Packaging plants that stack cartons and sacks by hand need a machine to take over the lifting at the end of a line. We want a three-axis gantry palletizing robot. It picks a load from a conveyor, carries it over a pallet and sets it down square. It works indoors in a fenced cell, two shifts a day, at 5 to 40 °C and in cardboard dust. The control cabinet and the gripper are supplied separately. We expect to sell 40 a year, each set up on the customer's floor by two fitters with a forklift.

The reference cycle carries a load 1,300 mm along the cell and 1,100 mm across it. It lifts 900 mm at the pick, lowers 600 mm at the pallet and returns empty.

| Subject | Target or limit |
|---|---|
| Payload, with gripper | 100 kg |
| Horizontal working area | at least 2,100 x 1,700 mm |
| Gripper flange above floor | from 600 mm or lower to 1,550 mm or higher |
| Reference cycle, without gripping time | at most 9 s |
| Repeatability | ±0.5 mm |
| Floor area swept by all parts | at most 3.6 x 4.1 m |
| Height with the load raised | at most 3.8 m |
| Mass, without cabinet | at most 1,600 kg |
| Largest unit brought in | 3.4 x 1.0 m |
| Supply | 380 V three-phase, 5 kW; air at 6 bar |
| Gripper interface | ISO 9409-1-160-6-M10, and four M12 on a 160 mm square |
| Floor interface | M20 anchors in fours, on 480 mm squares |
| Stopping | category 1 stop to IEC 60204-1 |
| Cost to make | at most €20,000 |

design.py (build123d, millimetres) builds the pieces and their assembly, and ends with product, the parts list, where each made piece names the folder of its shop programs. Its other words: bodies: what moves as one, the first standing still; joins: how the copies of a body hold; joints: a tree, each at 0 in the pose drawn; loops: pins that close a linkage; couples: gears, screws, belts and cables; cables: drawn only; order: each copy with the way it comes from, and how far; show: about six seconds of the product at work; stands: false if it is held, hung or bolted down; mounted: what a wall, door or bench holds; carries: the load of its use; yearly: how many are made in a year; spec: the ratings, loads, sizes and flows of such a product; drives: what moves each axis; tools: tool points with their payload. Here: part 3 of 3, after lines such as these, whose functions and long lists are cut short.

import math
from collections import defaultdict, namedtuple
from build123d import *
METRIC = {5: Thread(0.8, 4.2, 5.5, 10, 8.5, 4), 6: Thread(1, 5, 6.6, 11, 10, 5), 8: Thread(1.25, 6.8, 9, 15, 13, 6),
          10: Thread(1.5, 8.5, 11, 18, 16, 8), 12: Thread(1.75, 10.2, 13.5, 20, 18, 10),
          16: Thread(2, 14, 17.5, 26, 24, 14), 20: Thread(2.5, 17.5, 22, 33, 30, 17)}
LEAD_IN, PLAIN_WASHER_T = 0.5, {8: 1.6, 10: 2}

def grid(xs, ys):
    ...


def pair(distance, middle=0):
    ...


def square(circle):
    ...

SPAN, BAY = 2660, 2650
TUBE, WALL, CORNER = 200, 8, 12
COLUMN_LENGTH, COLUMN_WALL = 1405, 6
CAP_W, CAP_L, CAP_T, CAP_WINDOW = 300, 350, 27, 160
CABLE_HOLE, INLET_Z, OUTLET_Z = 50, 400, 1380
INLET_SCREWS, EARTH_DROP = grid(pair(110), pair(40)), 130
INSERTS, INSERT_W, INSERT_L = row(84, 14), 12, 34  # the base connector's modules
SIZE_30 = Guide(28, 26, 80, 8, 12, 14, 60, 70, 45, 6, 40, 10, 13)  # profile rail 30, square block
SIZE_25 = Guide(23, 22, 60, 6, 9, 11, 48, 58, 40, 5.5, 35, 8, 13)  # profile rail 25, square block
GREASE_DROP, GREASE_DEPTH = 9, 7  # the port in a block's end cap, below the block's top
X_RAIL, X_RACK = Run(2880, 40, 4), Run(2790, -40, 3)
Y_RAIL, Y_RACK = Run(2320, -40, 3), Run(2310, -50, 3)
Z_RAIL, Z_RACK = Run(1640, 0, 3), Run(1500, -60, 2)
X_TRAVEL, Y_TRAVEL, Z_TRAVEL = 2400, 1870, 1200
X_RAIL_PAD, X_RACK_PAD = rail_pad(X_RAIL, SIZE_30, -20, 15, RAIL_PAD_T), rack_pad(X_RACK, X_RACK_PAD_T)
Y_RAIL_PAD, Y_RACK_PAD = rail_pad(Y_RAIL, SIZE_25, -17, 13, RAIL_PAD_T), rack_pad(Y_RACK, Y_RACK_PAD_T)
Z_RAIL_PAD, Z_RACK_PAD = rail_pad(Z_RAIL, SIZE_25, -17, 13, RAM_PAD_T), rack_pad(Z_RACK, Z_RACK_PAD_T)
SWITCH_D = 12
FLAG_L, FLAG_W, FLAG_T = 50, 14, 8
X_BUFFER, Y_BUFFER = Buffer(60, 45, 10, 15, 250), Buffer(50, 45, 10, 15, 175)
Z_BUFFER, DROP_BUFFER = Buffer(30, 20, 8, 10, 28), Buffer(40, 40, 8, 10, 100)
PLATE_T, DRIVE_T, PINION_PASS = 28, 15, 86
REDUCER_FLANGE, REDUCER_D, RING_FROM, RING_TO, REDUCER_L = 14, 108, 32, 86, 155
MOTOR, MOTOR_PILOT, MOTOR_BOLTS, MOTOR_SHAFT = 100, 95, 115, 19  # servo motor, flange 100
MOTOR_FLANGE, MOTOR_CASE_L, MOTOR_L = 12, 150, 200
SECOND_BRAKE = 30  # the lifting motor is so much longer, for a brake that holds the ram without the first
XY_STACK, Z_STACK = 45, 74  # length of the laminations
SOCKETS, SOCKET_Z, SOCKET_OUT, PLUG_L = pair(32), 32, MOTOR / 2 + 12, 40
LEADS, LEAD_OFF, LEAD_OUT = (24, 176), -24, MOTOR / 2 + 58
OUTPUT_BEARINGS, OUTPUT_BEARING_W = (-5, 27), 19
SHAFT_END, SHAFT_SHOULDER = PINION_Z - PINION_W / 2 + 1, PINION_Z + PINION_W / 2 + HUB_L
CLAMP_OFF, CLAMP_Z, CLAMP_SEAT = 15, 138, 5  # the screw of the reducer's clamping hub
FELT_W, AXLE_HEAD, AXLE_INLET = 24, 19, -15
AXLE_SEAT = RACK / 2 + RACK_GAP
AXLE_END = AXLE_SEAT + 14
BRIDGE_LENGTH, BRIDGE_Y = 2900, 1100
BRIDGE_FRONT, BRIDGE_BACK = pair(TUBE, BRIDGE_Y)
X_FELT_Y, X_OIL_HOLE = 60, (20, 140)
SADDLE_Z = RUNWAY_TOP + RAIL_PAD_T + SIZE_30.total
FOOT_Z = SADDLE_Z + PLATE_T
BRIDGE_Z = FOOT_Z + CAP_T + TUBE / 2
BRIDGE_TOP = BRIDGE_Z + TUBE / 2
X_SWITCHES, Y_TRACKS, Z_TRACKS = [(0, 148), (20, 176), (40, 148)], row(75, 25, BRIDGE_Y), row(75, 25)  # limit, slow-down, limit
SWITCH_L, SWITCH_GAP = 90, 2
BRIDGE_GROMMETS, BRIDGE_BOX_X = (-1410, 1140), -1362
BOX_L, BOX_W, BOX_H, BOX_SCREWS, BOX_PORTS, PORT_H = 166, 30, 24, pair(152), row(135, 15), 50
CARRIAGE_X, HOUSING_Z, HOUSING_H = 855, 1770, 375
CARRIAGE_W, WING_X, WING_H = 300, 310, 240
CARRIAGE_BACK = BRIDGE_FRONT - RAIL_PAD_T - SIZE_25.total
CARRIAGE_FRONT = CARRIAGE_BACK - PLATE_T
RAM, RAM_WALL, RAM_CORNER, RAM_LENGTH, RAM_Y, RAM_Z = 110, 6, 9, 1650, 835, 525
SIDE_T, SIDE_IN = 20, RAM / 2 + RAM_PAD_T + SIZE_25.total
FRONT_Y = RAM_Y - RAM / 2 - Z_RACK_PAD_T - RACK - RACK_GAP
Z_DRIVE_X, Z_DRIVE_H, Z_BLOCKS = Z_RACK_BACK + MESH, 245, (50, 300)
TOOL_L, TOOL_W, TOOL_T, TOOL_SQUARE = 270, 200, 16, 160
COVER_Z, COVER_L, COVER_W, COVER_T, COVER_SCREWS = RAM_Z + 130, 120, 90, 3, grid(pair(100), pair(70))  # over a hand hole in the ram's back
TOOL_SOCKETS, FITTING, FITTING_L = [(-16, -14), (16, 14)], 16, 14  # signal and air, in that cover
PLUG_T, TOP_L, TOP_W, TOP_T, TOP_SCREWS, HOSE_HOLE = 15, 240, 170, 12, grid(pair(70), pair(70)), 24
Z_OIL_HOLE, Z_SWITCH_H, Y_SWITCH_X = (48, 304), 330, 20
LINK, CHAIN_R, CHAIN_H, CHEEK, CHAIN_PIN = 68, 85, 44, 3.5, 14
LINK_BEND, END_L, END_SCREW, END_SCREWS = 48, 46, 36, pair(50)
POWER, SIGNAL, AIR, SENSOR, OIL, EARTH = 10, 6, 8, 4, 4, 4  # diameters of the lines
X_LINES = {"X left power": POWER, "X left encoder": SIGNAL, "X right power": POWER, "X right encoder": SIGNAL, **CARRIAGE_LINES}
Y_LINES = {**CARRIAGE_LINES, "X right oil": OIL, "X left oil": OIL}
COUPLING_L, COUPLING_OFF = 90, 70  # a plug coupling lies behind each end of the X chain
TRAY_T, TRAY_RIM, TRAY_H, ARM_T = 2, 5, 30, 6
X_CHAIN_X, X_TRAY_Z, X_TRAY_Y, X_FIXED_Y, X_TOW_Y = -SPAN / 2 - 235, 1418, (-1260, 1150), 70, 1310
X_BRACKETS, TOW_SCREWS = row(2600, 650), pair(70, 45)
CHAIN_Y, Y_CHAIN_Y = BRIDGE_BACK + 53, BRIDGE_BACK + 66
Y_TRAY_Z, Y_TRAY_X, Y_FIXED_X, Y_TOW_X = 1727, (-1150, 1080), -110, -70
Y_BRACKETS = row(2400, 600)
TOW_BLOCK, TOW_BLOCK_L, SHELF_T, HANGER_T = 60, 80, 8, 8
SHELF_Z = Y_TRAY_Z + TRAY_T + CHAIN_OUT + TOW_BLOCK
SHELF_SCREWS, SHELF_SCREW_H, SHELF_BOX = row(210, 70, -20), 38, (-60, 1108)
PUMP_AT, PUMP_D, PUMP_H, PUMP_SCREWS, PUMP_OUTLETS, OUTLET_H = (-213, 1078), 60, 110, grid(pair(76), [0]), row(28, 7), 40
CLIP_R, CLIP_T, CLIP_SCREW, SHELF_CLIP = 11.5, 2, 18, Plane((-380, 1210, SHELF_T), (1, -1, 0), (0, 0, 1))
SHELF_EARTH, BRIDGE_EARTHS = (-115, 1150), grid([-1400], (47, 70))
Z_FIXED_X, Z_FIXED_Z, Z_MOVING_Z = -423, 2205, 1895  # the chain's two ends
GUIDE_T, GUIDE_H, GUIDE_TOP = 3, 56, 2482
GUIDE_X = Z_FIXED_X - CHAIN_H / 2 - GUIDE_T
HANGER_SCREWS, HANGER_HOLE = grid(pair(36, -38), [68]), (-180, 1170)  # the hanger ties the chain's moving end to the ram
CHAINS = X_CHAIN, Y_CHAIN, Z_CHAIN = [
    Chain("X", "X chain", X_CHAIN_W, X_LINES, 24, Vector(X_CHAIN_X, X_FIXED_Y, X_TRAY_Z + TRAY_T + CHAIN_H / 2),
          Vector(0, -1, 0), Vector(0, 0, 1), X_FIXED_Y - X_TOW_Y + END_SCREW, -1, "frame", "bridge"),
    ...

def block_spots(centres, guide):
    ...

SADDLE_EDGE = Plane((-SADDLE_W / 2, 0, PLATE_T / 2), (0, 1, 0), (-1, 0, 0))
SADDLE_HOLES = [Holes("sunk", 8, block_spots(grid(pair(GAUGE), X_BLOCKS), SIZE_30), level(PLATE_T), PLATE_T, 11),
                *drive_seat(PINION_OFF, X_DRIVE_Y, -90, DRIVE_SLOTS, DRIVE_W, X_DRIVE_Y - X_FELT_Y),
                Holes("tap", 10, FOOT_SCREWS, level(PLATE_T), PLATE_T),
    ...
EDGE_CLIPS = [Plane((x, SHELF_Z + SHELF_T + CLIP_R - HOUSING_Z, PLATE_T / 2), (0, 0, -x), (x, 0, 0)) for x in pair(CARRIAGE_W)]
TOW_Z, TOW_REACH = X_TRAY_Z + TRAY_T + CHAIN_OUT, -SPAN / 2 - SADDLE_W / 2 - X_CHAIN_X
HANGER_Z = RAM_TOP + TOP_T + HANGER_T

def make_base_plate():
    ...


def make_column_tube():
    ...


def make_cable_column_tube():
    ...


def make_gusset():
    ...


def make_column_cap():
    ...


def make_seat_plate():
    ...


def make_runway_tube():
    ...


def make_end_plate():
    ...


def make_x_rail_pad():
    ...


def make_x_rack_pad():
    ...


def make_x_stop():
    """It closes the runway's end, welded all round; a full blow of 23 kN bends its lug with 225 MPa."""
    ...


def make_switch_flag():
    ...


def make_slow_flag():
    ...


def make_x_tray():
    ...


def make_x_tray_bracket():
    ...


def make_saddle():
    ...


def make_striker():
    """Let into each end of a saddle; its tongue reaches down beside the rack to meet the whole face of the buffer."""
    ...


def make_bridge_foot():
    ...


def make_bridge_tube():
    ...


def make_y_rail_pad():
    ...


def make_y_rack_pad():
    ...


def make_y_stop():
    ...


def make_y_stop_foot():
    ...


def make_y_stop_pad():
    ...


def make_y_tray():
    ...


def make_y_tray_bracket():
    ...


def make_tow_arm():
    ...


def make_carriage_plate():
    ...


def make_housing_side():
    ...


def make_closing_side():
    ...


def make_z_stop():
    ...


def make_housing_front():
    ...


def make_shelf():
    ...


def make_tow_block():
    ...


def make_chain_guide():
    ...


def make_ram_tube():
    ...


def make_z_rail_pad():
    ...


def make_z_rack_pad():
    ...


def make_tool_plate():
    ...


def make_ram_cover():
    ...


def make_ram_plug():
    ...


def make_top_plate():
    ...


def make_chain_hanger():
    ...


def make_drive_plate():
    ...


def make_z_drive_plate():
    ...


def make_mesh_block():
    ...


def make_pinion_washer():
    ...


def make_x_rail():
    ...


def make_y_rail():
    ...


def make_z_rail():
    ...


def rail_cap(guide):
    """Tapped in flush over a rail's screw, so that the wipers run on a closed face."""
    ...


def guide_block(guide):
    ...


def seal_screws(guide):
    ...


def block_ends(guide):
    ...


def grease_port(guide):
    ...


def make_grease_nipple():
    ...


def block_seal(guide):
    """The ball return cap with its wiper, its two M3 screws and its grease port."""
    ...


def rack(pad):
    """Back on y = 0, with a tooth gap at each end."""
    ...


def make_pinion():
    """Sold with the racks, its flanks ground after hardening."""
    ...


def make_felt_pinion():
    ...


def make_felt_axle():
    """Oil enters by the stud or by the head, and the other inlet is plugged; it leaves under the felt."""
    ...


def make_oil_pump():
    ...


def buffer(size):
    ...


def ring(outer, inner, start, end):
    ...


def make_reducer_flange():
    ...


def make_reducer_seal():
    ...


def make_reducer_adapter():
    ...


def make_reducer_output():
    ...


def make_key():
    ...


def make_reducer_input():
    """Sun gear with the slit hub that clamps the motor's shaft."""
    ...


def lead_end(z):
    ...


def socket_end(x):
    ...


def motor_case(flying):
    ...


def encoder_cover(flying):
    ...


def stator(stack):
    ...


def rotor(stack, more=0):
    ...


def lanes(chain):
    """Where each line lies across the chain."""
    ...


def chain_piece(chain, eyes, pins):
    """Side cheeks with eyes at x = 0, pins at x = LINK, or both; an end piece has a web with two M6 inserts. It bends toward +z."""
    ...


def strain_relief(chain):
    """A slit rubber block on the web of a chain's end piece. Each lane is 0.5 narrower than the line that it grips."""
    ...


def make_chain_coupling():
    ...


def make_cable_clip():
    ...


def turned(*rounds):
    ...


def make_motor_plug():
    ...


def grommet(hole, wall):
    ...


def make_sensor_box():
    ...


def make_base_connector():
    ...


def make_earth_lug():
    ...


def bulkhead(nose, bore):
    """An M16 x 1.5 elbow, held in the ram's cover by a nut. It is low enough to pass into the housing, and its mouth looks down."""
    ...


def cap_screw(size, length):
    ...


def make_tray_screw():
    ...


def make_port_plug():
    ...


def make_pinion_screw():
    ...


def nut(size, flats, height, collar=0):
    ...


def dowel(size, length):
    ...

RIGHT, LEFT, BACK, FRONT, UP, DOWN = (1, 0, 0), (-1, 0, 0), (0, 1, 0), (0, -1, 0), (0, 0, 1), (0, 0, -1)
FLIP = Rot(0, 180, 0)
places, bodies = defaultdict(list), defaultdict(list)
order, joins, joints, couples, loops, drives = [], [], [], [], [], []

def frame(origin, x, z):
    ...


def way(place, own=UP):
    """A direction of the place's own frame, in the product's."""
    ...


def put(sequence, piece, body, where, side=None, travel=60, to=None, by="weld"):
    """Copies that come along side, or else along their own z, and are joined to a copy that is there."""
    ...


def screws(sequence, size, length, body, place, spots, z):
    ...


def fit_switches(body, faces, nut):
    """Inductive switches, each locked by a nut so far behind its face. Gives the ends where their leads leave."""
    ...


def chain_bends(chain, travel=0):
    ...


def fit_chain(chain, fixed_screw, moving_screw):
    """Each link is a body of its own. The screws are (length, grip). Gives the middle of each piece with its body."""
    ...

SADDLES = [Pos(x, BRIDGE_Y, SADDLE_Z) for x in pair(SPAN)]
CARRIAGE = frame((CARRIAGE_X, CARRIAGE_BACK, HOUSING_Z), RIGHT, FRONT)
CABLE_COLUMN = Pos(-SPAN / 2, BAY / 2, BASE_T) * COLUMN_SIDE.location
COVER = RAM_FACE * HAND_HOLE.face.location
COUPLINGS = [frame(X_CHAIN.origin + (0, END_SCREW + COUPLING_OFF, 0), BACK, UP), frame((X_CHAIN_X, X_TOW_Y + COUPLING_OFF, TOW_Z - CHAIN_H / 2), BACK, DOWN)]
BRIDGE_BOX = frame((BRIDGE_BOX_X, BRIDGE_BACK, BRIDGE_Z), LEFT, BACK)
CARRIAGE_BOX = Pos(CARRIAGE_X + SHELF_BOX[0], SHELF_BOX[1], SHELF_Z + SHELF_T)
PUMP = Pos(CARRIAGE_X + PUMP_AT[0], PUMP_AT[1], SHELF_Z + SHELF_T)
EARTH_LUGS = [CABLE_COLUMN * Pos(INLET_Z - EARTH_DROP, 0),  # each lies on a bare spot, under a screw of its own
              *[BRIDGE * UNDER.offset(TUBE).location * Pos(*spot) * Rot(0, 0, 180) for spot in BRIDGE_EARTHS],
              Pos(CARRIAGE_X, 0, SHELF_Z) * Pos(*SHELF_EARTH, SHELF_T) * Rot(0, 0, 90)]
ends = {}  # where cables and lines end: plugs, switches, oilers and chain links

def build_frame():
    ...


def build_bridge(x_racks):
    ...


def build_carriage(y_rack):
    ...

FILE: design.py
def build_cable_ways():
    for piece, body, place, brackets, side in (("X tray", "frame", frame((X_CHAIN_X, 0, X_TRAY_Z), BACK, UP), X_BRACKETS, LEFT),
                                               ("Y tray", "bridge", Pos(0, Y_CHAIN_Y, Y_TRAY_Z), Y_BRACKETS, BACK)):
        put(order, piece, body, [place], side, 200)
        put(order, "Tray screw", body, [place * Pos(*spot, TRAY_T) for spot in grid(brackets, END_SCREWS)])
    arm = Pos(X_CHAIN_X, X_TOW_Y, TOW_Z)
    put(order, "Tow arm", "bridge", [arm], LEFT)
    screws(order, 8, 20, "bridge", SADDLES[0] * SADDLE_EDGE.location, SADDLE_HOLES[-1].spots, ARM_T)
    face_y = RAM_Y + RAM / 2 + FLAG_T + SWITCH_GAP
    ends["Z switches"] = fit_switches("carriage", [frame((CARRIAGE_X + x, face_y, HOUSING_Z + Z_SWITCH_H), UP, BACK) for x in Z_TRACKS], CARRIAGE_BACK - face_y)
    put(order, "Shelf", "carriage", [Pos(CARRIAGE_X, 0, SHELF_Z)], BACK, 100)
    screws(order, 8, 20, "carriage", frame((CARRIAGE_X, CARRIAGE_BACK, SHELF_Z + SHELF_SCREW_H), RIGHT, BACK), grid(SHELF_SCREWS, [0]), SHELF_T)
    face_z = BRIDGE_TOP + FLAG_T + SWITCH_GAP
    ends["Y switches"] = fit_switches("carriage", [Pos(CARRIAGE_X + Y_SWITCH_X, y, face_z) for y in Y_TRACKS], SHELF_Z + SHELF_T - face_z)
    guide = frame((CARRIAGE_X + GUIDE_X, CHAIN_Y, SHELF_Z), UP, RIGHT)
    put(order, "Chain guide", "carriage", [guide])
    screws(order, 6, 10, "carriage", guide, grid([SHELF_SCREW_H], END_SCREWS), GUIDE_T)
    hanger, = put(order, "Chain hanger", "ram", [Pos(CARRIAGE_X, 0, HANGER_Z) * FLIP], UP, 450)
    screws(order, 8, 20, "ram", Pos(CARRIAGE_X, RAM_Y), HANGER_SCREWS, HANGER_Z)
    put(order, "Hose grommet", "ram", [Pos(CARRIAGE_X + HANGER_HOLE[0], HANGER_HOLE[1], HANGER_Z)], to=hanger, by="snap")
    put(order, "Tow block", "carriage", [Pos(CARRIAGE_X + Y_TOW_X, Y_CHAIN_Y, SHELF_Z - TOW_BLOCK)], BACK, 120)
    for body, place, length, grip in zip(("frame", "bridge"), COUPLINGS, (12, 16), (TRAY_T, ARM_T)):
        put(order, "Chain coupling", body, [place], travel=40)
        screws(order, 6, length, body, place * Pos(0, 0, -CHAIN_H / 2) * FLIP, grid([0], END_SCREWS), grip)
    for chain, fixed, moving in zip(CHAINS, ((12, TRAY_T), (12, TRAY_T), (20, SHELF_T + GUIDE_T)),
                                    ((16, ARM_T), (80, SHELF_T + TOW_BLOCK), (20, HANGER_T))):
        ends[chain.name + " chain"] = fit_chain(chain, fixed, moving)
    put(order, "Column grommet", "frame", [CABLE_COLUMN * Pos(OUTLET_Z, 0)], travel=20, to="Cable column tube-1", by="snap")
    put(order, "Bridge grommet", "bridge", [frame((x, BRIDGE_BACK, BRIDGE_Z), UP, BACK) for x in BRIDGE_GROMMETS], travel=20, to="Bridge tube-1", by="snap")
    for body, place in (("bridge", BRIDGE_BOX), ("carriage", CARRIAGE_BOX)):
        put(order, "Sensor box", body, [place], travel=20)
        screws(order, 5, 30, body, place, grid([0], BOX_SCREWS), BOX_H)
    put(order, "Oil pump", "carriage", [PUMP], travel=20)
    screws(order, 5, 12, "carriage", PUMP, PUMP_SCREWS, 5)
    inlet = CABLE_COLUMN * Pos(INLET_Z, 0)
    put(order, "Base connector", "frame", [inlet])
    screws(order, 5, 12, "frame", inlet, INLET_SCREWS, 5)
    for body, lug in zip(("frame", "bridge", "bridge", "carriage"), EARTH_LUGS):
        put(order, "Earth lug", body, [lug], travel=15)
        screws(order, 6, 8, body, lug, [(0, 0)], 1)
    for clip in (*[CARRIAGE * edge.location for edge in EDGE_CLIPS], Pos(CARRIAGE_X, 0, SHELF_Z) * SHELF_CLIP.location):
        put(order, "Cable clip", "carriage", [clip], travel=15)
        screws(order, 5, 10, "carriage", clip, [(0, CLIP_SCREW)], CLIP_T)


# ---------------------------------------------------------------- cables
COLOURS = {"air": "#3a78d0 plastic", "earth": "#7fae2a plastic"}
DECK_Z = FOOT_Z + CAP_T + 8  # the height at which they cross the left saddle
# Where each line passes the column's grommet: (radius, angle).
BUNCH = dict(zip(X_LINES, [(16, 0), (16, 45), (16, 90), (16, 135), (5, 0), (16, 180), (16, 225), (16, 270), (16, 315), (5, 120), (5, 240)]))
cables = []


def lay(body, radius, *corners):
    """Straight from corner to corner, with a round bend at each."""
    corners = [Vector(c) for c in corners]
    legs = [b - a for a, b in zip(corners, corners[1:])]
    cuts = [0, *(radius * math.tan(math.radians(a.get_angle(b)) / 2) for a, b in zip(legs, legs[1:])), 0]
    room = [min(1, leg.length / max(a + b, 1)) for leg, a, b in zip(legs, cuts, cuts[1:])]
    cuts = [0, *(cut * min(a, b) for cut, a, b in zip(cuts[1:], room, room[1:])), 0]
    points = []
    for k, leg in enumerate(legs):
        heading = leg.normalized()
        start, end = corners[k] + heading * cuts[k], corners[k + 1] - heading * cuts[k + 1]
        points += [[body, list(p), list(heading)] for p in ([start, end] if (end - start).length > 1 else [end])]
    return points


def through_chain(chain, line):
    return [[body, list((spot * Pos(0, lanes(chain)[line])).position), way(spot, RIGHT)] for body, spot in ends[chain.name + " chain"][1:-1]]


def cable(diameter, points, finish="black rubber"):
    cables.append({"d": diameter, "finish": finish, "through": points})


def port(box, number, out=0):
    return (box * Pos(0, BOX_PORTS[number], PORT_H + out)).position


def lug_end(number, out=0):
    return (EARTH_LUGS[number] * Pos(22 + out, 0, 3)).position


def across_bridge(offset):
    """In at the bridge's left grommet and out at the right one."""
    left, right = BRIDGE_GROMMETS
    return [Vector(x, y, BRIDGE_Z) + offset for x, y in ((left, BRIDGE_BACK + 55), (left, BRIDGE_Y), (right, BRIDGE_Y), (right, BRIDGE_BACK + 55))]


def on_carriage(x, y, z):
    return Vector(CARRIAGE_X + x, y, SHELF_Z + z)

def down_the_ram(line, start):
    """From the shelf through the Z chain, up the hanger and down inside the ram to its cover."""
    side = 1 if line == "air" else -1
    lane, shift, x = CHAIN_Y - lanes(Z_CHAIN)[line], Vector(4.5 * side, 0, 0), CARRIAGE_X + Z_FIXED_X
    hole, top = Vector(CARRIAGE_X + HANGER_HOLE[0], HANGER_HOLE[1]) + shift, Vector(CARRIAGE_X, RAM_Y) + shift
    low, outlet = Z_MOVING_Z - END_L - 24, (COVER * Pos(*TOOL_SOCKETS[side > 0], COVER_T - FITTING_L)).position
    riser, clipped = hole + (-15, 52, 0), SHELF_T + CLIP_R
    return (lay("carriage", 30, *start, on_carriage(-330, 1160 + 4.5 * side, clipped), (x, lane, SHELF_Z + clipped), (x, lane, Z_FIXED_Z))
            + through_chain(Z_CHAIN, line)
            + lay("ram", 30, (x + 2 * CHAIN_R, lane, Z_MOVING_Z), (x + 2 * CHAIN_R, lane, low), riser + (0, 0, low),
                  riser + (0, 0, HANGER_Z - 130), hole + (0, 0, HANGER_Z - 35), hole + (0, 0, HANGER_Z + 32),
                  top + (0, 0, HANGER_Z + 26), top + (0, 0, COVER_Z + 300), (outlet.X, RAM_Y, outlet.Z), outlet))


def along_bridge(line, start):
    """From the bridge's left end along the tray and through the Y chain."""
    y, floor = Y_CHAIN_Y + lanes(Y_CHAIN)[line], Y_CHAIN.origin.Z
    return lay("bridge", 4 * Y_LINES[line], *start, (Y_TRAY_X[0] - 45, y, DECK_Z), (Y_TRAY_X[0] + 60, y, Y_TRAY_Z + 11),
               (Y_FIXED_X - 200, y, Y_TRAY_Z + 11), (Y_FIXED_X - 90, y, floor), (Y_FIXED_X, y, floor)) + through_chain(Y_CHAIN, line)


def out_of_y_chain(x, y):
    return [on_carriage(at, y, Y_CHAIN.origin.Z + 2 * CHAIN_R - SHELF_Z) for at in (Y_TOW_X, x)]


def up_to_bridge(line, finish):
    """One cable up the column to the first coupling, and one through the X chain to the second. Gives where the line leaves that."""
    number, lane, d = list(X_LINES).index(line), Vector(lanes(X_CHAIN)[line], 0, 0), X_LINES[line]
    (chain_from, feed), (chain_to, onward) = ([place.position + lane + (0, y, 0) for y in pair(COUPLING_L)] for place in COUPLINGS)
    radius, angle = BUNCH[line]
    outlet = Vector(-SPAN / 2, BAY / 2, OUTLET_Z) + Vector(0, radius, 0).rotate(Axis.X, angle)
    inlet = Vector(-SPAN / 2, BAY / 2 + pair(INSERT_L / 2)[number % 2], INLET_Z + INSERTS[number // 2])
    rise, floor = Vector(-INSERTS[number // 2], 0, 0), X_TRAY_Z + 11
    cable(d, lay("frame", 40, inlet + (2 * COLUMN_WALL - TUBE / 2, 0, 0), inlet + rise, outlet + rise, (feed.X, outlet.Y, outlet.Z),
                 (feed.X, X_TRAY_Y[1] + 30, floor), (feed.X, feed.Y + 150, floor), feed + (0, 40, 0), feed), finish)
    cable(d, lay("frame", 0, chain_from, (feed.X, X_FIXED_Y, feed.Z)) + through_chain(X_CHAIN, line)
          + lay("bridge", 0, (feed.X, X_TOW_Y - END_SCREW, onward.Z), chain_to), finish)
    return onward


def wire():
    for line, d in X_LINES.items():
        finish, (target, _, use) = COLOURS.get(line, "black rubber"), line.rpartition(" ")
        onward, plug = up_to_bridge(line, finish), use == "encoder"
        x, turn = onward.X, onward.Y + 45
        towed = [onward, (x, turn, onward.Z)]
        if target == "X left":
            end = ends[target][plug]
            cable(d, lay("bridge", 40, *towed, (x, turn, end.Z - 130), (x, end.Y, end.Z), end))
            continue
        if target == "X right":
            end, offset = ends[target][plug], Vector(10 * plug - 5, 10 * plug, 7)
            inside = across_bridge(offset)
            cable(d, lay("bridge", 36, *towed, (x, turn, inside[0].Z), (x, inside[0].Y, inside[0].Z), *inside, end + (-70, 0, 0), end))
            continue
        y = Y_CHAIN_Y + lanes(Y_CHAIN)[line]
        start = [*towed, (x, turn, DECK_Z), (x, y, DECK_Z)]
        if line == "earth":
            end, out = lug_end(1), lug_end(2, 30)
            cable(d, lay("bridge", 32, *towed, (x, turn, end.Z), (x, end.Y, end.Z), end), finish)
            start = [lug_end(2), out, (out.X, y, DECK_Z)]
        if line == "bus":
            inlet, outlet = port(BRIDGE_BOX, 8, 30), port(BRIDGE_BOX, 0, 30)
            cable(d, lay("bridge", 24, *towed, (x, turn, inlet.Z - 18), (x, inlet.Y, inlet.Z - 18), inlet, port(BRIDGE_BOX, 8)))
            start = [port(BRIDGE_BOX, 0), outlet, (-1480, outlet.Y, outlet.Z), (-1480, y, DECK_Z)]
        points = along_bridge(line, start)
        rise = -120 - 11 * list(Y_LINES).index(line)
        start = out_of_y_chain(rise, y)
        h, beside = SHELF_T + CLIP_R + 8.5 * plug - 3.5, CARRIAGE_W / 2 + CLIP_R  # through the clips on the carriage plate's edges
        if line == "earth":
            end = lug_end(3)
            points += lay("carriage", 16, *out_of_y_chain(SHELF_EARTH[0], y), (end.X, y, end.Z), end)
        elif line == "bus":
            inlet = port(CARRIAGE_BOX, 8, 28)
            points += lay("carriage", 24, *start, (CARRIAGE_X + rise, y, inlet.Z), inlet, port(CARRIAGE_BOX, 8))
        elif target == "Y":
            end = ends[target][plug]
            points += lay("carriage", 32, *start, on_carriage(rise, y, h), on_carriage(rise, 1000, h), on_carriage(beside, 1000, h),
                          on_carriage(beside, CARRIAGE_FRONT - 25, h), (end.X, end.Y + 70, SHELF_Z + h), (end.X, end.Y, SHELF_Z + h), end)
        elif target == "Z":
            end = ends[target][plug]
            drop = Vector(CARRIAGE_X - 62, end.Y + 100, SHELF_Z + h)
            points += lay("carriage", 30, *start, on_carriage(rise, y, h), on_carriage(-beside, 1040, h), on_carriage(-beside, CARRIAGE_FRONT - 15, h),
                          on_carriage(-132, FRONT_Y - 60, h), drop, (drop.X, drop.Y, end.Z + 31), end + (0, 0, 31), end)
        else:
            points += down_the_ram(line, [*start, on_carriage(rise, y, 34), on_carriage(rise + 30, 1130, 34), on_carriage(-230, 1130, 28)])
        cable(d, points, finish)
    outlet = port(CARRIAGE_BOX, 6, 30)
    cable(SIGNAL, down_the_ram("tool", [port(CARRIAGE_BOX, 6), outlet, on_carriage(-130, 1120, outlet.Z - SHELF_Z), on_carriage(-235, 1120, 28)]))
    home, = ends["X left switches"]
    inlet = port(BRIDGE_BOX, 1)
    cable(SENSOR, lay("bridge", 16, home, (home.X, home.Y, home.Z + 20), (inlet.X + 8, home.Y, inlet.Z), inlet))
    for k, end in enumerate(ends["X right switches"]):
        offset = Vector(6 * k - 6, 21, -5 * k)
        cable(SENSOR, lay("bridge", 16, port(BRIDGE_BOX, 4 - k), port(BRIDGE_BOX, 4 - k, 26), *across_bridge(offset), (end.X, end.Y, BRIDGE_Z + offset.Z), end))
    for k, end in enumerate(ends["Y switches"]):
        inlet = port(CARRIAGE_BOX, 3 + k, 44)
        cable(SENSOR, lay("carriage", 16, end, (end.X, end.Y, inlet.Z), inlet, port(CARRIAGE_BOX, 3 + k)))
    for k, end in enumerate(ends["Z switches"]):
        inlet = port(CARRIAGE_BOX, k)
        cable(SENSOR, lay("carriage", 16, end, end + (0, 25, 0), (inlet.X, inlet.Y, end.Z), inlet))
    cable(EARTH, lay("frame", 16, lug_end(0), lug_end(0, 45)), COLOURS["earth"])
    cap, outlet = PUMP.position + (PUMP_D / 2, 0, PUMP_H - 8), port(CARRIAGE_BOX, 7)
    cable(SENSOR, lay("carriage", 16, outlet, (outlet.X, outlet.Y, cap.Z), cap + (40, 0, 0), cap))


def pipe():
    """An oil line from each felt pinion's axle to the pump."""
    def at_head(name, out):
        return [(ends[name + " oiler"] * Pos(0, y, AXLE_INLET)).position for y in (AXLE_HEAD / 2, out)]

    def to_pump(number, x, *start):
        outlet = PUMP.position + (PUMP_D / 2 + 5, PUMP_OUTLETS[number], OUTLET_H)
        return lay("carriage", 14, *start, (CARRIAGE_X + x, start[-1].Y, outlet.Z), (CARRIAGE_X + x, outlet.Y, outlet.Z), outlet)

    lines = []
    for k, (name, saddle) in enumerate(zip(("X left", "X right"), SADDLES)):
        hole, x, y = saddle.position + X_OIL_HOLE, -105 - 5 * k, Y_CHAIN_Y + lanes(Y_CHAIN)[name + " oil"]
        start = at_head(name, 40)
        start.append((hole.X, hole.Y, start[0].Z))
        if name == "X left":
            start += [(hole.X, hole.Y, FOOT_Z + 18), (hole.X + 50, hole.Y + 20, FOOT_Z + 18)]
        else:
            inside = across_bridge(Vector(-4, 0, -16))[::-1]
            start += [(hole.X, hole.Y, inside[0].Z), *inside, (inside[-1].X, y, DECK_Z)]
        lines.append(along_bridge(name + " oil", start) + to_pump(2 + k, x, *out_of_y_chain(x, y)))
    stud, clip = (ends["Y oiler"] * Pos(0, 0, AXLE_END)).position, (CARRIAGE * EDGE_CLIPS[1].location * Pos(0, 2, CLIP_R - 6)).position
    lines.append(to_pump(0, -110, stud, (stud.X, stud.Y - 28, stud.Z), (clip.X, stud.Y - 28, clip.Z), clip + (0, 45, 0)))
    (head, side), hole = at_head("Z", SIDE_IN - Z_DRIVE_X - OIL), (CARRIAGE * Pos(*Z_OIL_HOLE, PLATE_T + 14)).position
    lines.append(to_pump(1, -100, head, side, (side.X, hole.Y, side.Z), (hole.X, hole.Y, side.Z + 50), hole, Vector(hole.X, 1005, hole.Z)))
    for line in lines:
        cable(OIL, line, "black plastic")


# ---------------------------------------------------------------- one palletizing cycle: (axis, start, seconds, distance)
CYCLE = [("Z", 0, 2.75, Z_TRAVEL), ("X", 0.8, 2.2, -1450), ("Y", 0.9, 2, -1250), ("Z", 2.75, 1.6, -700),
         ("Z", 4.5, 0.9, 400), ("X", 4.9, 2.2, 1450), ("Y", 5, 2, 1250), ("Z", 5.9, 2.1, -900)]
CYCLE_SECONDS, TICK = 8, 1 / 12


def pose_at(time):
    pose = dict.fromkeys("XYZ", 0)
    for axis, start, seconds, distance in CYCLE:
        share = min(max((time - start) / seconds, 0), 1)
        pose[axis] += distance * share ** 2 * (3 - 2 * share)
    for chain in CHAINS:
        for k, (now, drawn) in enumerate(zip(chain_bends(chain, pose[chain.name]), chain_bends(chain))):
            if k:  # the first pin closes the loop
                pose[f"{chain.name} chain {k}"] = now - drawn
    return {joint: round(value, 4) for joint, value in pose.items()}


def copies(piece, shape):
    return [place * shape for place in places[piece]]


build_carriage(build_bridge(build_frame()))
build_cable_ways()
wire()
pipe()

if __name__ == "__main__":
    flange, adapter, output, sun = make_reducer_flange(), make_reducer_adapter(), make_reducer_output(), make_reducer_input()
    ring_gear, lip_seal = ring(REDUCER_D, 90.4, RING_FROM, RING_TO), make_reducer_seal()
    bearing_32008, bearing_6006, bearing_6204 = ring(68, 40, 0, OUTPUT_BEARING_W), ring(55, 30, RING_TO, RING_TO + 13), ring(47, 20, 0, 14)
    encoder, brake = ring(56, 9.2, MOTOR_CASE_L, MOTOR_CASE_L + 26), ring(88, 27, 104, 130)
    button = turned((8, -7, 0), (17, 0, 1.2))
    assembly = Compound(children=[
        *copies("Base plate", make_base_plate()),  # Base plate
        *copies("Column tube", make_column_tube()),  # Column tube
        *copies("Cable column tube", make_cable_column_tube()),  # Cable column tube
        *copies("Gusset", make_gusset()),  # Gusset
        *copies("Column cap", make_column_cap()),  # Column cap
        *copies("Seat plate", make_seat_plate()),  # Seat plate
        *copies("Runway tube", make_runway_tube()),  # Runway tube
        *copies("End plate", make_end_plate()),  # End plate
        *copies("X rail pad", make_x_rail_pad()),  # X rail pad
        *copies("X rack pad", make_x_rack_pad()),  # X rack pad
        *copies("X stop", make_x_stop()),  # X stop
        *copies("Switch flag", make_switch_flag()),  # Switch flag
        *copies("Slow flag", make_slow_flag()),  # Slow flag
        *copies("X tray bracket", make_x_tray_bracket()),  # X tray bracket
        *copies("X tray", make_x_tray()),  # X tray
        *copies("Saddle", make_saddle()),  # Saddle
        *copies("Striker", make_striker()),  # Striker
        *copies("Bridge foot", make_bridge_foot()),  # Bridge foot
        *copies("Bridge tube", make_bridge_tube()),  # Bridge tube
        *copies("Y rail pad", make_y_rail_pad()),  # Y rail pad
        *copies("Y rack pad", make_y_rack_pad()),  # Y rack pad
        *copies("Y stop", make_y_stop()),  # Y stop
        *copies("Y stop foot", make_y_stop_foot()),  # Y stop foot
        *copies("Y stop pad", make_y_stop_pad()),  # Y stop pad
        *copies("Y tray bracket", make_y_tray_bracket()),  # Y tray bracket
        *copies("Y tray", make_y_tray()),  # Y tray
        *copies("Tow arm", make_tow_arm()),  # Tow arm
        *copies("Carriage plate", make_carriage_plate()),  # Carriage plate
        *copies("Housing side", make_housing_side()),  # Housing side
        *copies("Closing side", make_closing_side()),  # Closing side
        *copies("Z stop", make_z_stop()),  # Z stop
        *copies("Housing front", make_housing_front()),  # Housing front
        *copies("Shelf", make_shelf()),  # Shelf
        *copies("Tow block", make_tow_block()),  # Tow block
        *copies("Chain guide", make_chain_guide()),  # Chain guide
        *copies("Ram tube", make_ram_tube()),  # Ram tube
        *copies("Z rail pad", make_z_rail_pad()),  # Z rail pad
        *copies("Z rack pad", make_z_rack_pad()),  # Z rack pad
        *copies("Tool plate", make_tool_plate()),  # Tool plate
        *copies("Ram cover", make_ram_cover()),  # Ram cover
        *copies("Ram plug", make_ram_plug()),  # Ram plug
        *copies("Top plate", make_top_plate()),  # Top plate
        *copies("Chain hanger", make_chain_hanger()),  # Chain hanger
        *copies("Drive plate", make_drive_plate()),  # Drive plate
        *copies("Z drive plate", make_z_drive_plate()),  # Z drive plate
        *copies("Mesh block", make_mesh_block()),  # Mesh block
        *copies("Pinion washer", make_pinion_washer()),  # Pinion washer
        *copies("X rail", make_x_rail()),  # X rail
        *copies("Y rail", make_y_rail()),  # Y rail
        *copies("Z rail", make_z_rail()),  # Z rail
        *copies("Rail cap M8", rail_cap(SIZE_30)),  # Rail cap M8
        *copies("Rail cap M6", rail_cap(SIZE_25)),  # Rail cap M6
        *copies("Grease nipple", make_grease_nipple()),  # Grease nipple
        *copies("Port plug", make_port_plug()),  # Port plug
        *copies("Pinion", make_pinion()),  # Pinion
        *copies("Felt pinion", make_felt_pinion()),  # Felt pinion
        *copies("Felt axle", make_felt_axle()),  # Felt axle
        *copies("Oil pump", make_oil_pump()),  # Oil pump
        *copies("Key", make_key()),  # Key
        *copies("Motor plug", make_motor_plug()),  # Motor plug
        *copies("Encoder plug", make_motor_plug()),  # Encoder plug
        *copies("Switch nut", nut(12, 18, 6)),  # Switch nut
        *copies("Fitting nut", nut(FITTING, 24, 8)),  # Fitting nut
        *copies("Lock nut M8", nut(8, 13, 6.8, 2.4)),  # Lock nut M8
        *copies("Washer M8", ring(16, 8.4, 0, PLAIN_WASHER_T[8])),  # Washer M8
        *copies("Washer M10", ring(20, 10.5, 0, PLAIN_WASHER_T[10])),  # Washer M10
        *copies("Sensor box", make_sensor_box()),  # Sensor box
        *copies("Base connector", make_base_connector()),  # Base connector
        *copies("Chain coupling", make_chain_coupling()),  # Chain coupling
        *copies("Earth lug", make_earth_lug()),  # Earth lug
        *copies("Tray screw", make_tray_screw()),  # Tray screw
        *copies("Pinion screw", make_pinion_screw()),  # Pinion screw
        *copies("Block 30", guide_block(SIZE_30)),  # Block 30
        *copies("Block seal 30", block_seal(SIZE_30)),  # Block seal 30
        *copies("Block 25", guide_block(SIZE_25)),  # Block 25
        *copies("Block seal 25", block_seal(SIZE_25)),  # Block seal 25
        *copies("X rack", rack(X_RACK_PAD)),  # X rack
        *copies("Y rack", rack(Y_RACK_PAD)),  # Y rack
        *copies("Z rack", rack(Z_RACK_PAD)),  # Z rack
        *copies("XY motor case", motor_case(flying=False)),  # XY motor case
        *copies("XY motor cover", encoder_cover(flying=False)),  # XY motor cover
        *copies("XY motor stator", stator(XY_STACK)),  # XY motor stator
        *copies("XY motor rotor", rotor(XY_STACK)),  # XY motor rotor
        *copies("XY motor bearing", bearing_6204),  # XY motor bearing
        *copies("XY motor encoder", encoder),  # XY motor encoder
        *copies("XY motor brake", brake),  # XY motor brake
        *copies("XY reducer flange", flange),  # XY reducer flange
        *copies("XY reducer ring gear", ring_gear),  # XY reducer ring gear
        *copies("XY reducer adapter", adapter),  # XY reducer adapter
        *copies("XY reducer output", output),  # XY reducer output
        *copies("XY reducer input", sun),  # XY reducer input
        *copies("XY reducer output bearing", bearing_32008),  # XY reducer output bearing
        *copies("XY reducer input bearing", bearing_6006),  # XY reducer input bearing
        *copies("XY reducer seal", lip_seal),  # XY reducer seal
        *copies("Z motor case", motor_case(flying=True)),  # Z motor case
        *copies("Z motor cover", encoder_cover(flying=True)),  # Z motor cover
        *copies("Z motor stator", stator(Z_STACK)),  # Z motor stator
        *copies("Z motor rotor", rotor(Z_STACK, SECOND_BRAKE)),  # Z motor rotor
        *copies("Z motor bearing", bearing_6204),  # Z motor bearing
        *copies("Z motor encoder", encoder),  # Z motor encoder
        *copies("Z reducer flange", flange),  # Z reducer flange
        *copies("Z reducer ring gear", ring_gear),  # Z reducer ring gear
        *copies("Z reducer adapter", adapter),  # Z reducer adapter
        *copies("Z reducer output", output),  # Z reducer output
        *copies("Z reducer input", sun),  # Z reducer input
        *copies("Z reducer output bearing", bearing_32008),  # Z reducer output bearing
        *copies("Z reducer input bearing", bearing_6006),  # Z reducer input bearing
        *copies("Z reducer seal", lip_seal),  # Z reducer seal
        *copies("Z motor brake", brake),  # Z motor brake
        *copies("Z motor second brake", brake),  # Z motor second brake
        *copies("X buffer", buffer(X_BUFFER)),  # X buffer
        *copies("Y buffer", buffer(Y_BUFFER)),  # Y buffer
        *copies("Z buffer", buffer(Z_BUFFER)),  # Z buffer
        *copies("Drop buffer", buffer(DROP_BUFFER)),  # Drop buffer
        *copies("X chain link", chain_piece(X_CHAIN, eyes=True, pins=True)),  # X chain link
        *copies("X chain fixed end", chain_piece(X_CHAIN, eyes=False, pins=True)),  # X chain fixed end
        *copies("X chain moving end", chain_piece(X_CHAIN, eyes=True, pins=False)),  # X chain moving end
        *copies("X chain button", button),  # X chain button
        *copies("Y chain link", chain_piece(Y_CHAIN, eyes=True, pins=True)),  # Y chain link
        *copies("Y chain fixed end", chain_piece(Y_CHAIN, eyes=False, pins=True)),  # Y chain fixed end
        *copies("Y chain moving end", chain_piece(Y_CHAIN, eyes=True, pins=False)),  # Y chain moving end
        *copies("Y chain button", button),  # Y chain button
        *copies("Chain link", chain_piece(Z_CHAIN, eyes=True, pins=True)),  # Chain link
        *copies("Chain fixed end", chain_piece(Z_CHAIN, eyes=False, pins=True)),  # Chain fixed end
        *copies("Chain moving end", chain_piece(Z_CHAIN, eyes=True, pins=False)),  # Chain moving end
        *copies("Chain button", button),  # Chain button
        *copies("Proximity switch", turned((SWITCH_D, 0, SWITCH_L))),  # Proximity switch
        *copies("Tool socket", bulkhead(14, 10)),  # Tool socket
        *copies("Air coupling", bulkhead(15, AIR)),  # Air coupling
        *copies("Column grommet", grommet(CABLE_HOLE, COLUMN_WALL)),  # Column grommet
        *copies("Bridge grommet", grommet(CABLE_HOLE, WALL)),  # Bridge grommet
        *copies("Hose grommet", grommet(HOSE_HOLE, HANGER_T)),  # Hose grommet
        *copies("Ram grommet", grommet(HOSE_HOLE, TOP_T)),  # Ram grommet
        *copies("X strain relief", strain_relief(X_CHAIN)),  # X strain relief
        *copies("Y strain relief", strain_relief(Y_CHAIN)),  # Y strain relief
        *copies("Z strain relief", strain_relief(Z_CHAIN)),  # Z strain relief
        *copies("Cable clip", make_cable_clip()),  # Cable clip
        *copies("Dowel 10x40", dowel(10, 40)),  # Dowel 10x40
        *copies("Dowel 10x24", dowel(10, 24)),  # Dowel 10x24
        *copies("Dowel 8x40", dowel(8, 40)),  # Dowel 8x40
        *copies("Dowel 8x30", dowel(8, 30)),  # Dowel 8x30
        *copies("Screw M5x10", cap_screw(5, 10)),  # Screw M5x10
        *copies("Screw M5x12", cap_screw(5, 12)),  # Screw M5x12
        *copies("Screw M5x30", cap_screw(5, 30)),  # Screw M5x30
        *copies("Screw M6x8", cap_screw(6, 8)),  # Screw M6x8
        *copies("Screw M6x10", cap_screw(6, 10)),  # Screw M6x10
        *copies("Screw M6x12", cap_screw(6, 12)),  # Screw M6x12
        *copies("Screw M6x16", cap_screw(6, 16)),  # Screw M6x16
        *copies("Screw M6x20", cap_screw(6, 20)),  # Screw M6x20
        *copies("Screw M6x25", cap_screw(6, 25)),  # Screw M6x25
        *copies("Screw M6x30", cap_screw(6, 30)),  # Screw M6x30
        *copies("Screw M6x35", cap_screw(6, 35)),  # Screw M6x35
        *copies("Screw M6x80", cap_screw(6, 80)),  # Screw M6x80
        *copies("Screw M8x16", cap_screw(8, 16)),  # Screw M8x16
        *copies("Screw M8x20", cap_screw(8, 20)),  # Screw M8x20
        *copies("Screw M8x25", cap_screw(8, 25)),  # Screw M8x25
        *copies("Screw M8x30", cap_screw(8, 30)),  # Screw M8x30
        *copies("Screw M8x35", cap_screw(8, 35)),  # Screw M8x35
        *copies("Screw M10x35", cap_screw(10, 35)),  # Screw M10x35
        *copies("Screw M10x40", cap_screw(10, 40)),  # Screw M10x40
        *copies("Screw M16x35", cap_screw(16, 35)),  # Screw M16x35
    ])

BLUE, BLACK, GREEN = "#2a43b0 paint", "#1d1d1f paint", "#a9cc45 plastic"
STEEL, ALUMINIUM = "mild steel S235", "aluminium 6061-T6"


def made(names, material, finish):
    return {name: {"folder": name.lower().replace(" ", "_"), "material": material, "finish": finish} for name in names.split(", ")}


def bought(name, material, finish, grams, threads=()):
    return {"bought": name, "material": material, "finish": finish, "grams": grams, **({"threads": list(threads)} if threads else {})}


def threads(size, spots, start, end, plane=Plane.XY, pitch=0, male=False):
    return [{"male": male, "d": size, "pitch": pitch or METRIC[size].pitch, "from": list(plane.from_local_coords((x, y, start))),
             "to": list(plane.from_local_coords((x, y, end)))} for x, y in spots]


def guide_parts(size, guide, grams):
    name = f"ball guide block size {size}, HGH{size}CA"
    tapped = threads(guide.screw, block_spots([(0, 0)], guide), guide.total, guide.total - guide.thread)
    tapped += [thread for end in block_ends(guide) for thread in threads(3, seal_screws(guide), 0, -7, end, 0.5)]
    in_cap = threads(3, seal_screws(guide), 0, -5, block_ends(guide)[0], 0.5, male=True) + threads(6, [(0, 0)], 0, -GREASE_DEPTH, grease_port(guide))
    return {f"Block {size}": bought(name, "bearing steel 100Cr6", "steel", grams, tapped),
            f"Block seal {size}": bought(name, "acetal (POM)", "#8c1a22 plastic", 20, in_cap)}


def bought_buffer(size, finish, grams):
    return bought(f"polyurethane buffer {size.diameter} x {size.height}, M{size.stud}, {size.joules} J", "TPU", finish, grams,
                  threads(size.stud, [(0, 0)], 0, -size.stud_l, male=True))


def chain_parts(chain, grams):
    name = f"energy chain 30 x {chain.width - 15}, pitch {LINK}, radius {CHAIN_R}, with dividers and opening crossbars"
    fixed, moving = (threads(6, grid([x], END_SCREWS), -CHAIN_H / 2, 12 - CHAIN_H / 2) for x in (LINK - END_SCREW, END_SCREW))
    return {f"{chain.kind} link": bought(name, "PA6-GF30", "black plastic", grams),
            f"{chain.kind} fixed end": bought(name, "PA6-GF30", "black plastic", grams + 15, fixed),
            f"{chain.kind} moving end": bought(name, "PA6-GF30", "black plastic", grams + 15, moving),
            f"{chain.kind} button": bought(name, "acetal (POM)", "#f0ecb0 plastic", 1),
            f"{chain.name} strain relief": bought(name, "rubber EPDM", "black rubber", 25)}


def drive_parts(kind, motor, reducer, stack, more):
    flying = kind == "Z"
    sockets = [threads(16, [(0, 0)], 0, -9, p, 1)[0] for p in (map(lead_end, LEADS) if flying else map(socket_end, SOCKETS))]
    return {f"{kind} motor case": bought(motor, ALUMINIUM, BLACK, 1100 + 225 * flying, sockets[:1] if flying else sockets),
            f"{kind} motor cover": bought(motor, "aluminium A380", BLACK, 350, sockets[1:] if flying else ()),
            f"{kind} motor stator": bought(motor, "electrical steel M270-35A", "copper", 30 * stack),
            f"{kind} motor rotor": bought(motor, "steel C45", "steel", 650 + 11 * stack + 125 * flying),
            f"{kind} motor bearing": bought(motor, "bearing steel 100Cr6", "steel", 105),
            f"{kind} motor encoder": bought(motor, "PBT-GF30", "green plastic", 80),
            f"{kind} reducer flange": bought(reducer, "steel C45", "steel", 1900),
            f"{kind} reducer ring gear": bought(reducer, "alloy steel 42CrMo4", "blackened steel", 1150),
            f"{kind} reducer adapter": bought(reducer, ALUMINIUM, "aluminium", 1100, threads(8, square(MOTOR_BOLTS), REDUCER_L, REDUCER_L - 18)),
            f"{kind} reducer output": bought(reducer, "alloy steel 42CrMo4", "steel", 1900 + more, threads(12, [(0, 0)], SHAFT_END, SHAFT_END + 28)),
            f"{kind} reducer input": bought(reducer, "alloy steel 42CrMo4", "steel", 450, threads(6, [(CLAMP_OFF, CLAMP_Z)], -1, -15, Plane.XZ)),
            f"{kind} reducer output bearing": bought(reducer, "bearing steel 100Cr6", "steel", 270),
            f"{kind} reducer input bearing": bought(reducer, "bearing steel 100Cr6", "steel", 115),
            f"{kind} reducer seal": bought(reducer, "rubber NBR", "black rubber", 12)}


XY_MOTOR = "AC servo motor 400 V 1 kW, 3.2 N m, 3000 rpm, with absolute encoder and 24 V brake of 6 N m"
Z_MOTOR = "AC servo motor 400 V 2 kW, 6.4 N m, 3000 rpm, with absolute encoder and two separate 24 V brakes, of 12 and 6 N m"
FITTING_THREAD = threads(FITTING, [(0, 0)], 0, -FITTING_L, pitch=1.5, male=True)
PLUG_THREAD = threads(16, [(0, 0)], 0, -8, pitch=1, male=True)

product = {
    "name": "Three-axis gantry palletizing robot",
    "yearly": 40,
    "pieces": {
        **made("Base plate, Column tube, Cable column tube, Gusset, Column cap, Seat plate, Runway tube, End plate, X rail pad, X rack pad, "
               "Switch flag, Slow flag, X tray bracket, Bridge foot, Bridge tube, Y rail pad, Y rack pad, Y stop pad, Y tray bracket, Tow arm, "
               "Shelf, Ram tube, Z rail pad, Z rack pad, Tool plate, Ram cover, Ram plug, Top plate", STEEL, BLUE),
        **made("X stop, Striker", "structural steel S355", BLUE),
        **made("X tray, Y tray", "galvanised steel DX51D", "zinc steel"),
        **made("Chain guide", STEEL, "#c4c4c8 paint"),
        **made("Chain hanger", "structural steel S355", BLACK),
        **made("Y stop, Y stop foot", STEEL, "zinc steel"),
        **made("Saddle, Carriage plate, Housing side, Closing side, Housing front", ALUMINIUM, BLUE),
        **made("Drive plate, Z drive plate, Mesh block, Tow block, Z stop", ALUMINIUM, "aluminium"),
        **made("Pinion washer", "steel C45", "blackened steel"),
        "X rail": bought("profile rail size 30, HGR30 x 2880", "bearing steel 100Cr6", "steel", 12870),
        "Y rail": bought("profile rail size 25, HGR25 x 2320", "bearing steel 100Cr6", "steel", 7450),
        "Z rail": bought("profile rail size 25, HGR25 x 1640", "bearing steel 100Cr6", "steel", 5260),
        "Rail cap M8": bought("hole cap C8 for a size 30 rail", "acetal (POM)", "#b8b8bc plastic", 0.5),
        "Rail cap M6": bought("hole cap C6 for a size 25 rail", "acetal (POM)", "dark grey plastic", 0.3),
        "Grease nipple": bought("grease nipple DIN 71412 A M6", "free-cutting steel 11SMnPb30", "zinc steel", 3, threads(6, [(0, 0)], 0, -5.5, male=True)),
        "Port plug": {"bought": "ISO4026 M6x6"},
        **guide_parts(30, SIZE_30, 840),
        **guide_parts(25, SIZE_25, 470),
        **{f"{axis} rack": bought(f"helical rack module 3, 29 x 29 x {run.length}, teeth hardened and ground", "steel C45", "blackened steel", round(5.6 * run.length))
           for axis, run in zip("XYZ", (X_RACK, Y_RACK, Z_RACK))},
        "Pinion": bought("helical pinion module 3, 20 teeth, bore 32 with keyway, case-hardened 59 HRC, teeth ground to quality 6",
                         "case-hardening steel 16MnCr5", "blackened steel", 740),
        "Felt pinion": bought("oiling pinion module 3, 20 teeth, with axle", "felt", "#5a5148 felt", 25),
        "Felt axle": bought("oiling pinion module 3, 20 teeth, with axle", "steel C45", "steel", 50, threads(8, [(0, 0)], AXLE_SEAT, AXLE_END, male=True)),
        "Oil pump": bought("piston lubricator 24 V 6 W, 125 cm3, with 4 outlets", "PA6-GF30", "black plastic", 420),
        **drive_parts("XY", XY_MOTOR, "planetary reducer frame 115, 10:1, 5 arcmin, output on taper roller bearings", XY_STACK, 0),
        **drive_parts("Z", Z_MOTOR, "planetary reducer frame 115, 15:1, 5 arcmin, output on taper roller bearings", Z_STACK, 900),
        "XY motor brake": bought(XY_MOTOR, "steel C45", "zinc steel", 700),
        "Z motor brake": bought(Z_MOTOR, "steel C45", "zinc steel", 900),
        "Z motor second brake": bought(Z_MOTOR, "steel C45", "zinc steel", 700),
        "Key": bought("parallel key DIN 6885 A 10 x 8 x 40", "steel C45", "steel", 24),
        "X buffer": bought_buffer(X_BUFFER, GREEN, 190),
        "Y buffer": bought_buffer(Y_BUFFER, GREEN, 130),
        "Z buffer": bought_buffer(Z_BUFFER, "#d9d9a0 plastic", 30),
        "Drop buffer": bought_buffer(DROP_BUFFER, "#d9d9a0 plastic", 80),
        **chain_parts(X_CHAIN, 90),
        **chain_parts(Y_CHAIN, 80),
        **chain_parts(Z_CHAIN, 60),
        "Chain coupling": bought("flat modular plug coupling 500 V 20 A, keyed, with brake, encoder, bus and air modules", "PA6-GF30 V0", "black plastic", 450,
                                 threads(6, grid([0], END_SCREWS), -CHAIN_H / 2, 12 - CHAIN_H / 2)),
        "Motor plug": bought("round plug M16, keyed for power, 6 poles, 630 V 20 A", "zinc", "black plastic", 45, PLUG_THREAD),
        "Encoder plug": bought("round plug M16, keyed for signals, 12 poles, 60 V 3 A", "zinc", "black plastic", 45, PLUG_THREAD),
        "Proximity switch": bought("inductive proximity sensor M12 x 90, 24 V, flush, range 4 mm", "brass C360", "chrome", 40, threads(SWITCH_D, [(0, 0)], 0, SWITCH_L, pitch=1, male=True)),
        "Switch nut": {"bought": "ISO4035 M12x1"},
        "Fitting nut": {"bought": "ISO4035 M16x1.5"},
        "Lock nut M8": {"bought": "ISO7040 M8"},
        "Washer M8": {"bought": "ISO7089 M8"},
        "Washer M10": {"bought": "ISO7089 M10"},

        "Sensor box": bought("fieldbus I/O box 24 V, IP67, with 9 keyed plugs", "PBT-GF30", "dark grey plastic", 260),
        "Base connector": bought("modular industrial connector 500 V 40 A, with encoder, bus and air modules", "aluminium A380", "grey paint", 420),
        "Earth lug": bought("ring terminal M6, 4 mm2", "copper", "copper", 4),
        "Tool socket": bought("angled panel socket M12, 8 poles, 24 V 2 A", "brass C360", "chrome", 45, FITTING_THREAD),
        "Air coupling": bought("push-in bulkhead elbow 8 mm, 10 bar", "brass C360", "chrome", 45, FITTING_THREAD),
        "Column grommet": bought("grommet for a 50 hole in a 6 wall", "rubber EPDM", "black rubber", 8),
        "Bridge grommet": bought("grommet for a 50 hole in an 8 wall", "rubber EPDM", "black rubber", 9),
        "Hose grommet": bought("grommet for a 24 hole in an 8 wall", "rubber EPDM", "black rubber", 3),
        "Ram grommet": bought("sleeve grommet for a 24 hole in a 12 wall", "rubber EPDM", "black rubber", 4),
        "Cable clip": bought("rubber-lined cable clamp DIN 3016, 18 x 12", "stainless steel 304", "black rubber", 9),
        **{name: {"bought": "ISO4762 " + name.split()[1], "finish": "zinc steel" if name.endswith(("x25", "M6x20")) else "blackened steel"}
           for name in places if name.startswith("Screw")},
        **{name: {"bought": "ISO2338 " + name.split()[1]} for name in places if name.startswith("Dowel")},
        "Tray screw": {"bought": "ISO7380 M6x8"},
        "Pinion screw": {"bought": "ISO10642 M12x30"},
    },
    "bodies": bodies,
    "joins": joins,
    "joints": [
        {"name": "X", "type": "slide", "on": "frame", "moves": "bridge", "at": [0, BRIDGE_Y, SADDLE_Z], "axis": BACK, "range": [-X_TRAVEL, 0]},
        {"name": "Y", "type": "slide", "on": "bridge", "moves": "carriage", "at": [CARRIAGE_X, CARRIAGE_BACK, BRIDGE_Z], "axis": RIGHT, "range": [-Y_TRAVEL, 0]},
        {"name": "Z", "type": "slide", "on": "carriage", "moves": "ram", "at": [CARRIAGE_X, RAM_Y, HOUSING_Z + HOUSING_H / 2], "axis": UP, "range": [0, Z_TRAVEL]},
        *joints,
    ],
    "couples": couples,
    "loops": loops,
    "drives": drives,  # X has two, which the controller keeps in step
    "tools": [{"on": "Tool plate-1", "at": [CARRIAGE_X, RAM_Y, RAM_Z - TOOL_T], "payload_kg": 100}],
    "carries": [{"on": ["Tool plate-1"], "newtons": 981}],
    # Supply rails, all from the separate cabinet (3 x 380 V, 8 kVA) through the base connector; there each drive has a breaker
    # and each 24 V rail a fuse:
    #   400 V from drives 1, 2 and 3, 3 A rated and 9 A peak: X left, X right and Y motor; from drive 4, 6 A and 18 A: Z motor;
    #     each by a cable of 10 with 4 x 1.5 mm2 and the brake's pair
    #   24 V, 1 A from each drive's brake relay: its motor's spring-applied brake
    #   24 V, 1 A from a relay of its own, through the Z encoder's cable: the Z motor's second spring-applied brake
    #   5 V, 0.2 A from each drive: its motor's encoder, by a cable of 6
    #   24 V, 4 A with the fieldbus (1 ms cycle), by a cable of 6: the bridge's box (two X limits, a slow-down switch each side), then the
    #     carriage's box (two limits and a slow-down switch each for Y and Z, and the oil pump, by leads of 4; the tool socket, by a cable of 6)
    #   earth, by wires of 4 mm2: the cable column, the bridge and the carriage; each motor has its own in its cable; the ram carries only 24 V
    #   air at 6 bar, by a hose of 8: the coupling in the ram's cover
    # The two-channel stop button on the cabinet gives a category 1 stop (IEC 60204-1): all four drives brake at peak torque into their
    # braking resistors, within 75 mm. The safety relay drops all five brakes after 0.2 s, and cuts the torque after 0.4 s, once the ram
    # hangs on its brakes. So do a limit switch, overspeed on a slow-down flag and a fault of any drive. If the mains fail, the brakes
    # alone stop X and Y within 150 mm.
    "cables": cables,
    "order": order,
    "show": [{"move": pose_at(k * TICK), "seconds": TICK, "steady": True} for k in range(1, round(CYCLE_SECONDS / TICK) + 1)],
    "stands": False,
    "mounted": [f"Base plate-{k + 1}" for k in range(4)],  # by M20 anchors and levelling screws, which belong to the site, as does the fence
    "spec": {"grams": 1290000,
             "volts": 380, "watts": 5000, "mates": [["Tool plate-1", "M12"], ["Tool plate-1", "holes 160"], ["Tool plate-1", "PCD 160"], ["Base plate-1", "holes 480"]],
             "flows": [{"of": "air", "bar": 6, "bore": 6, "in": list((places["Air coupling"][0] * Pos(0, 0, 2 - FITTING_L)).position),
                        "out": list((places["Air coupling"][0] * Pos(20, 0, 14)).position)}]},
}
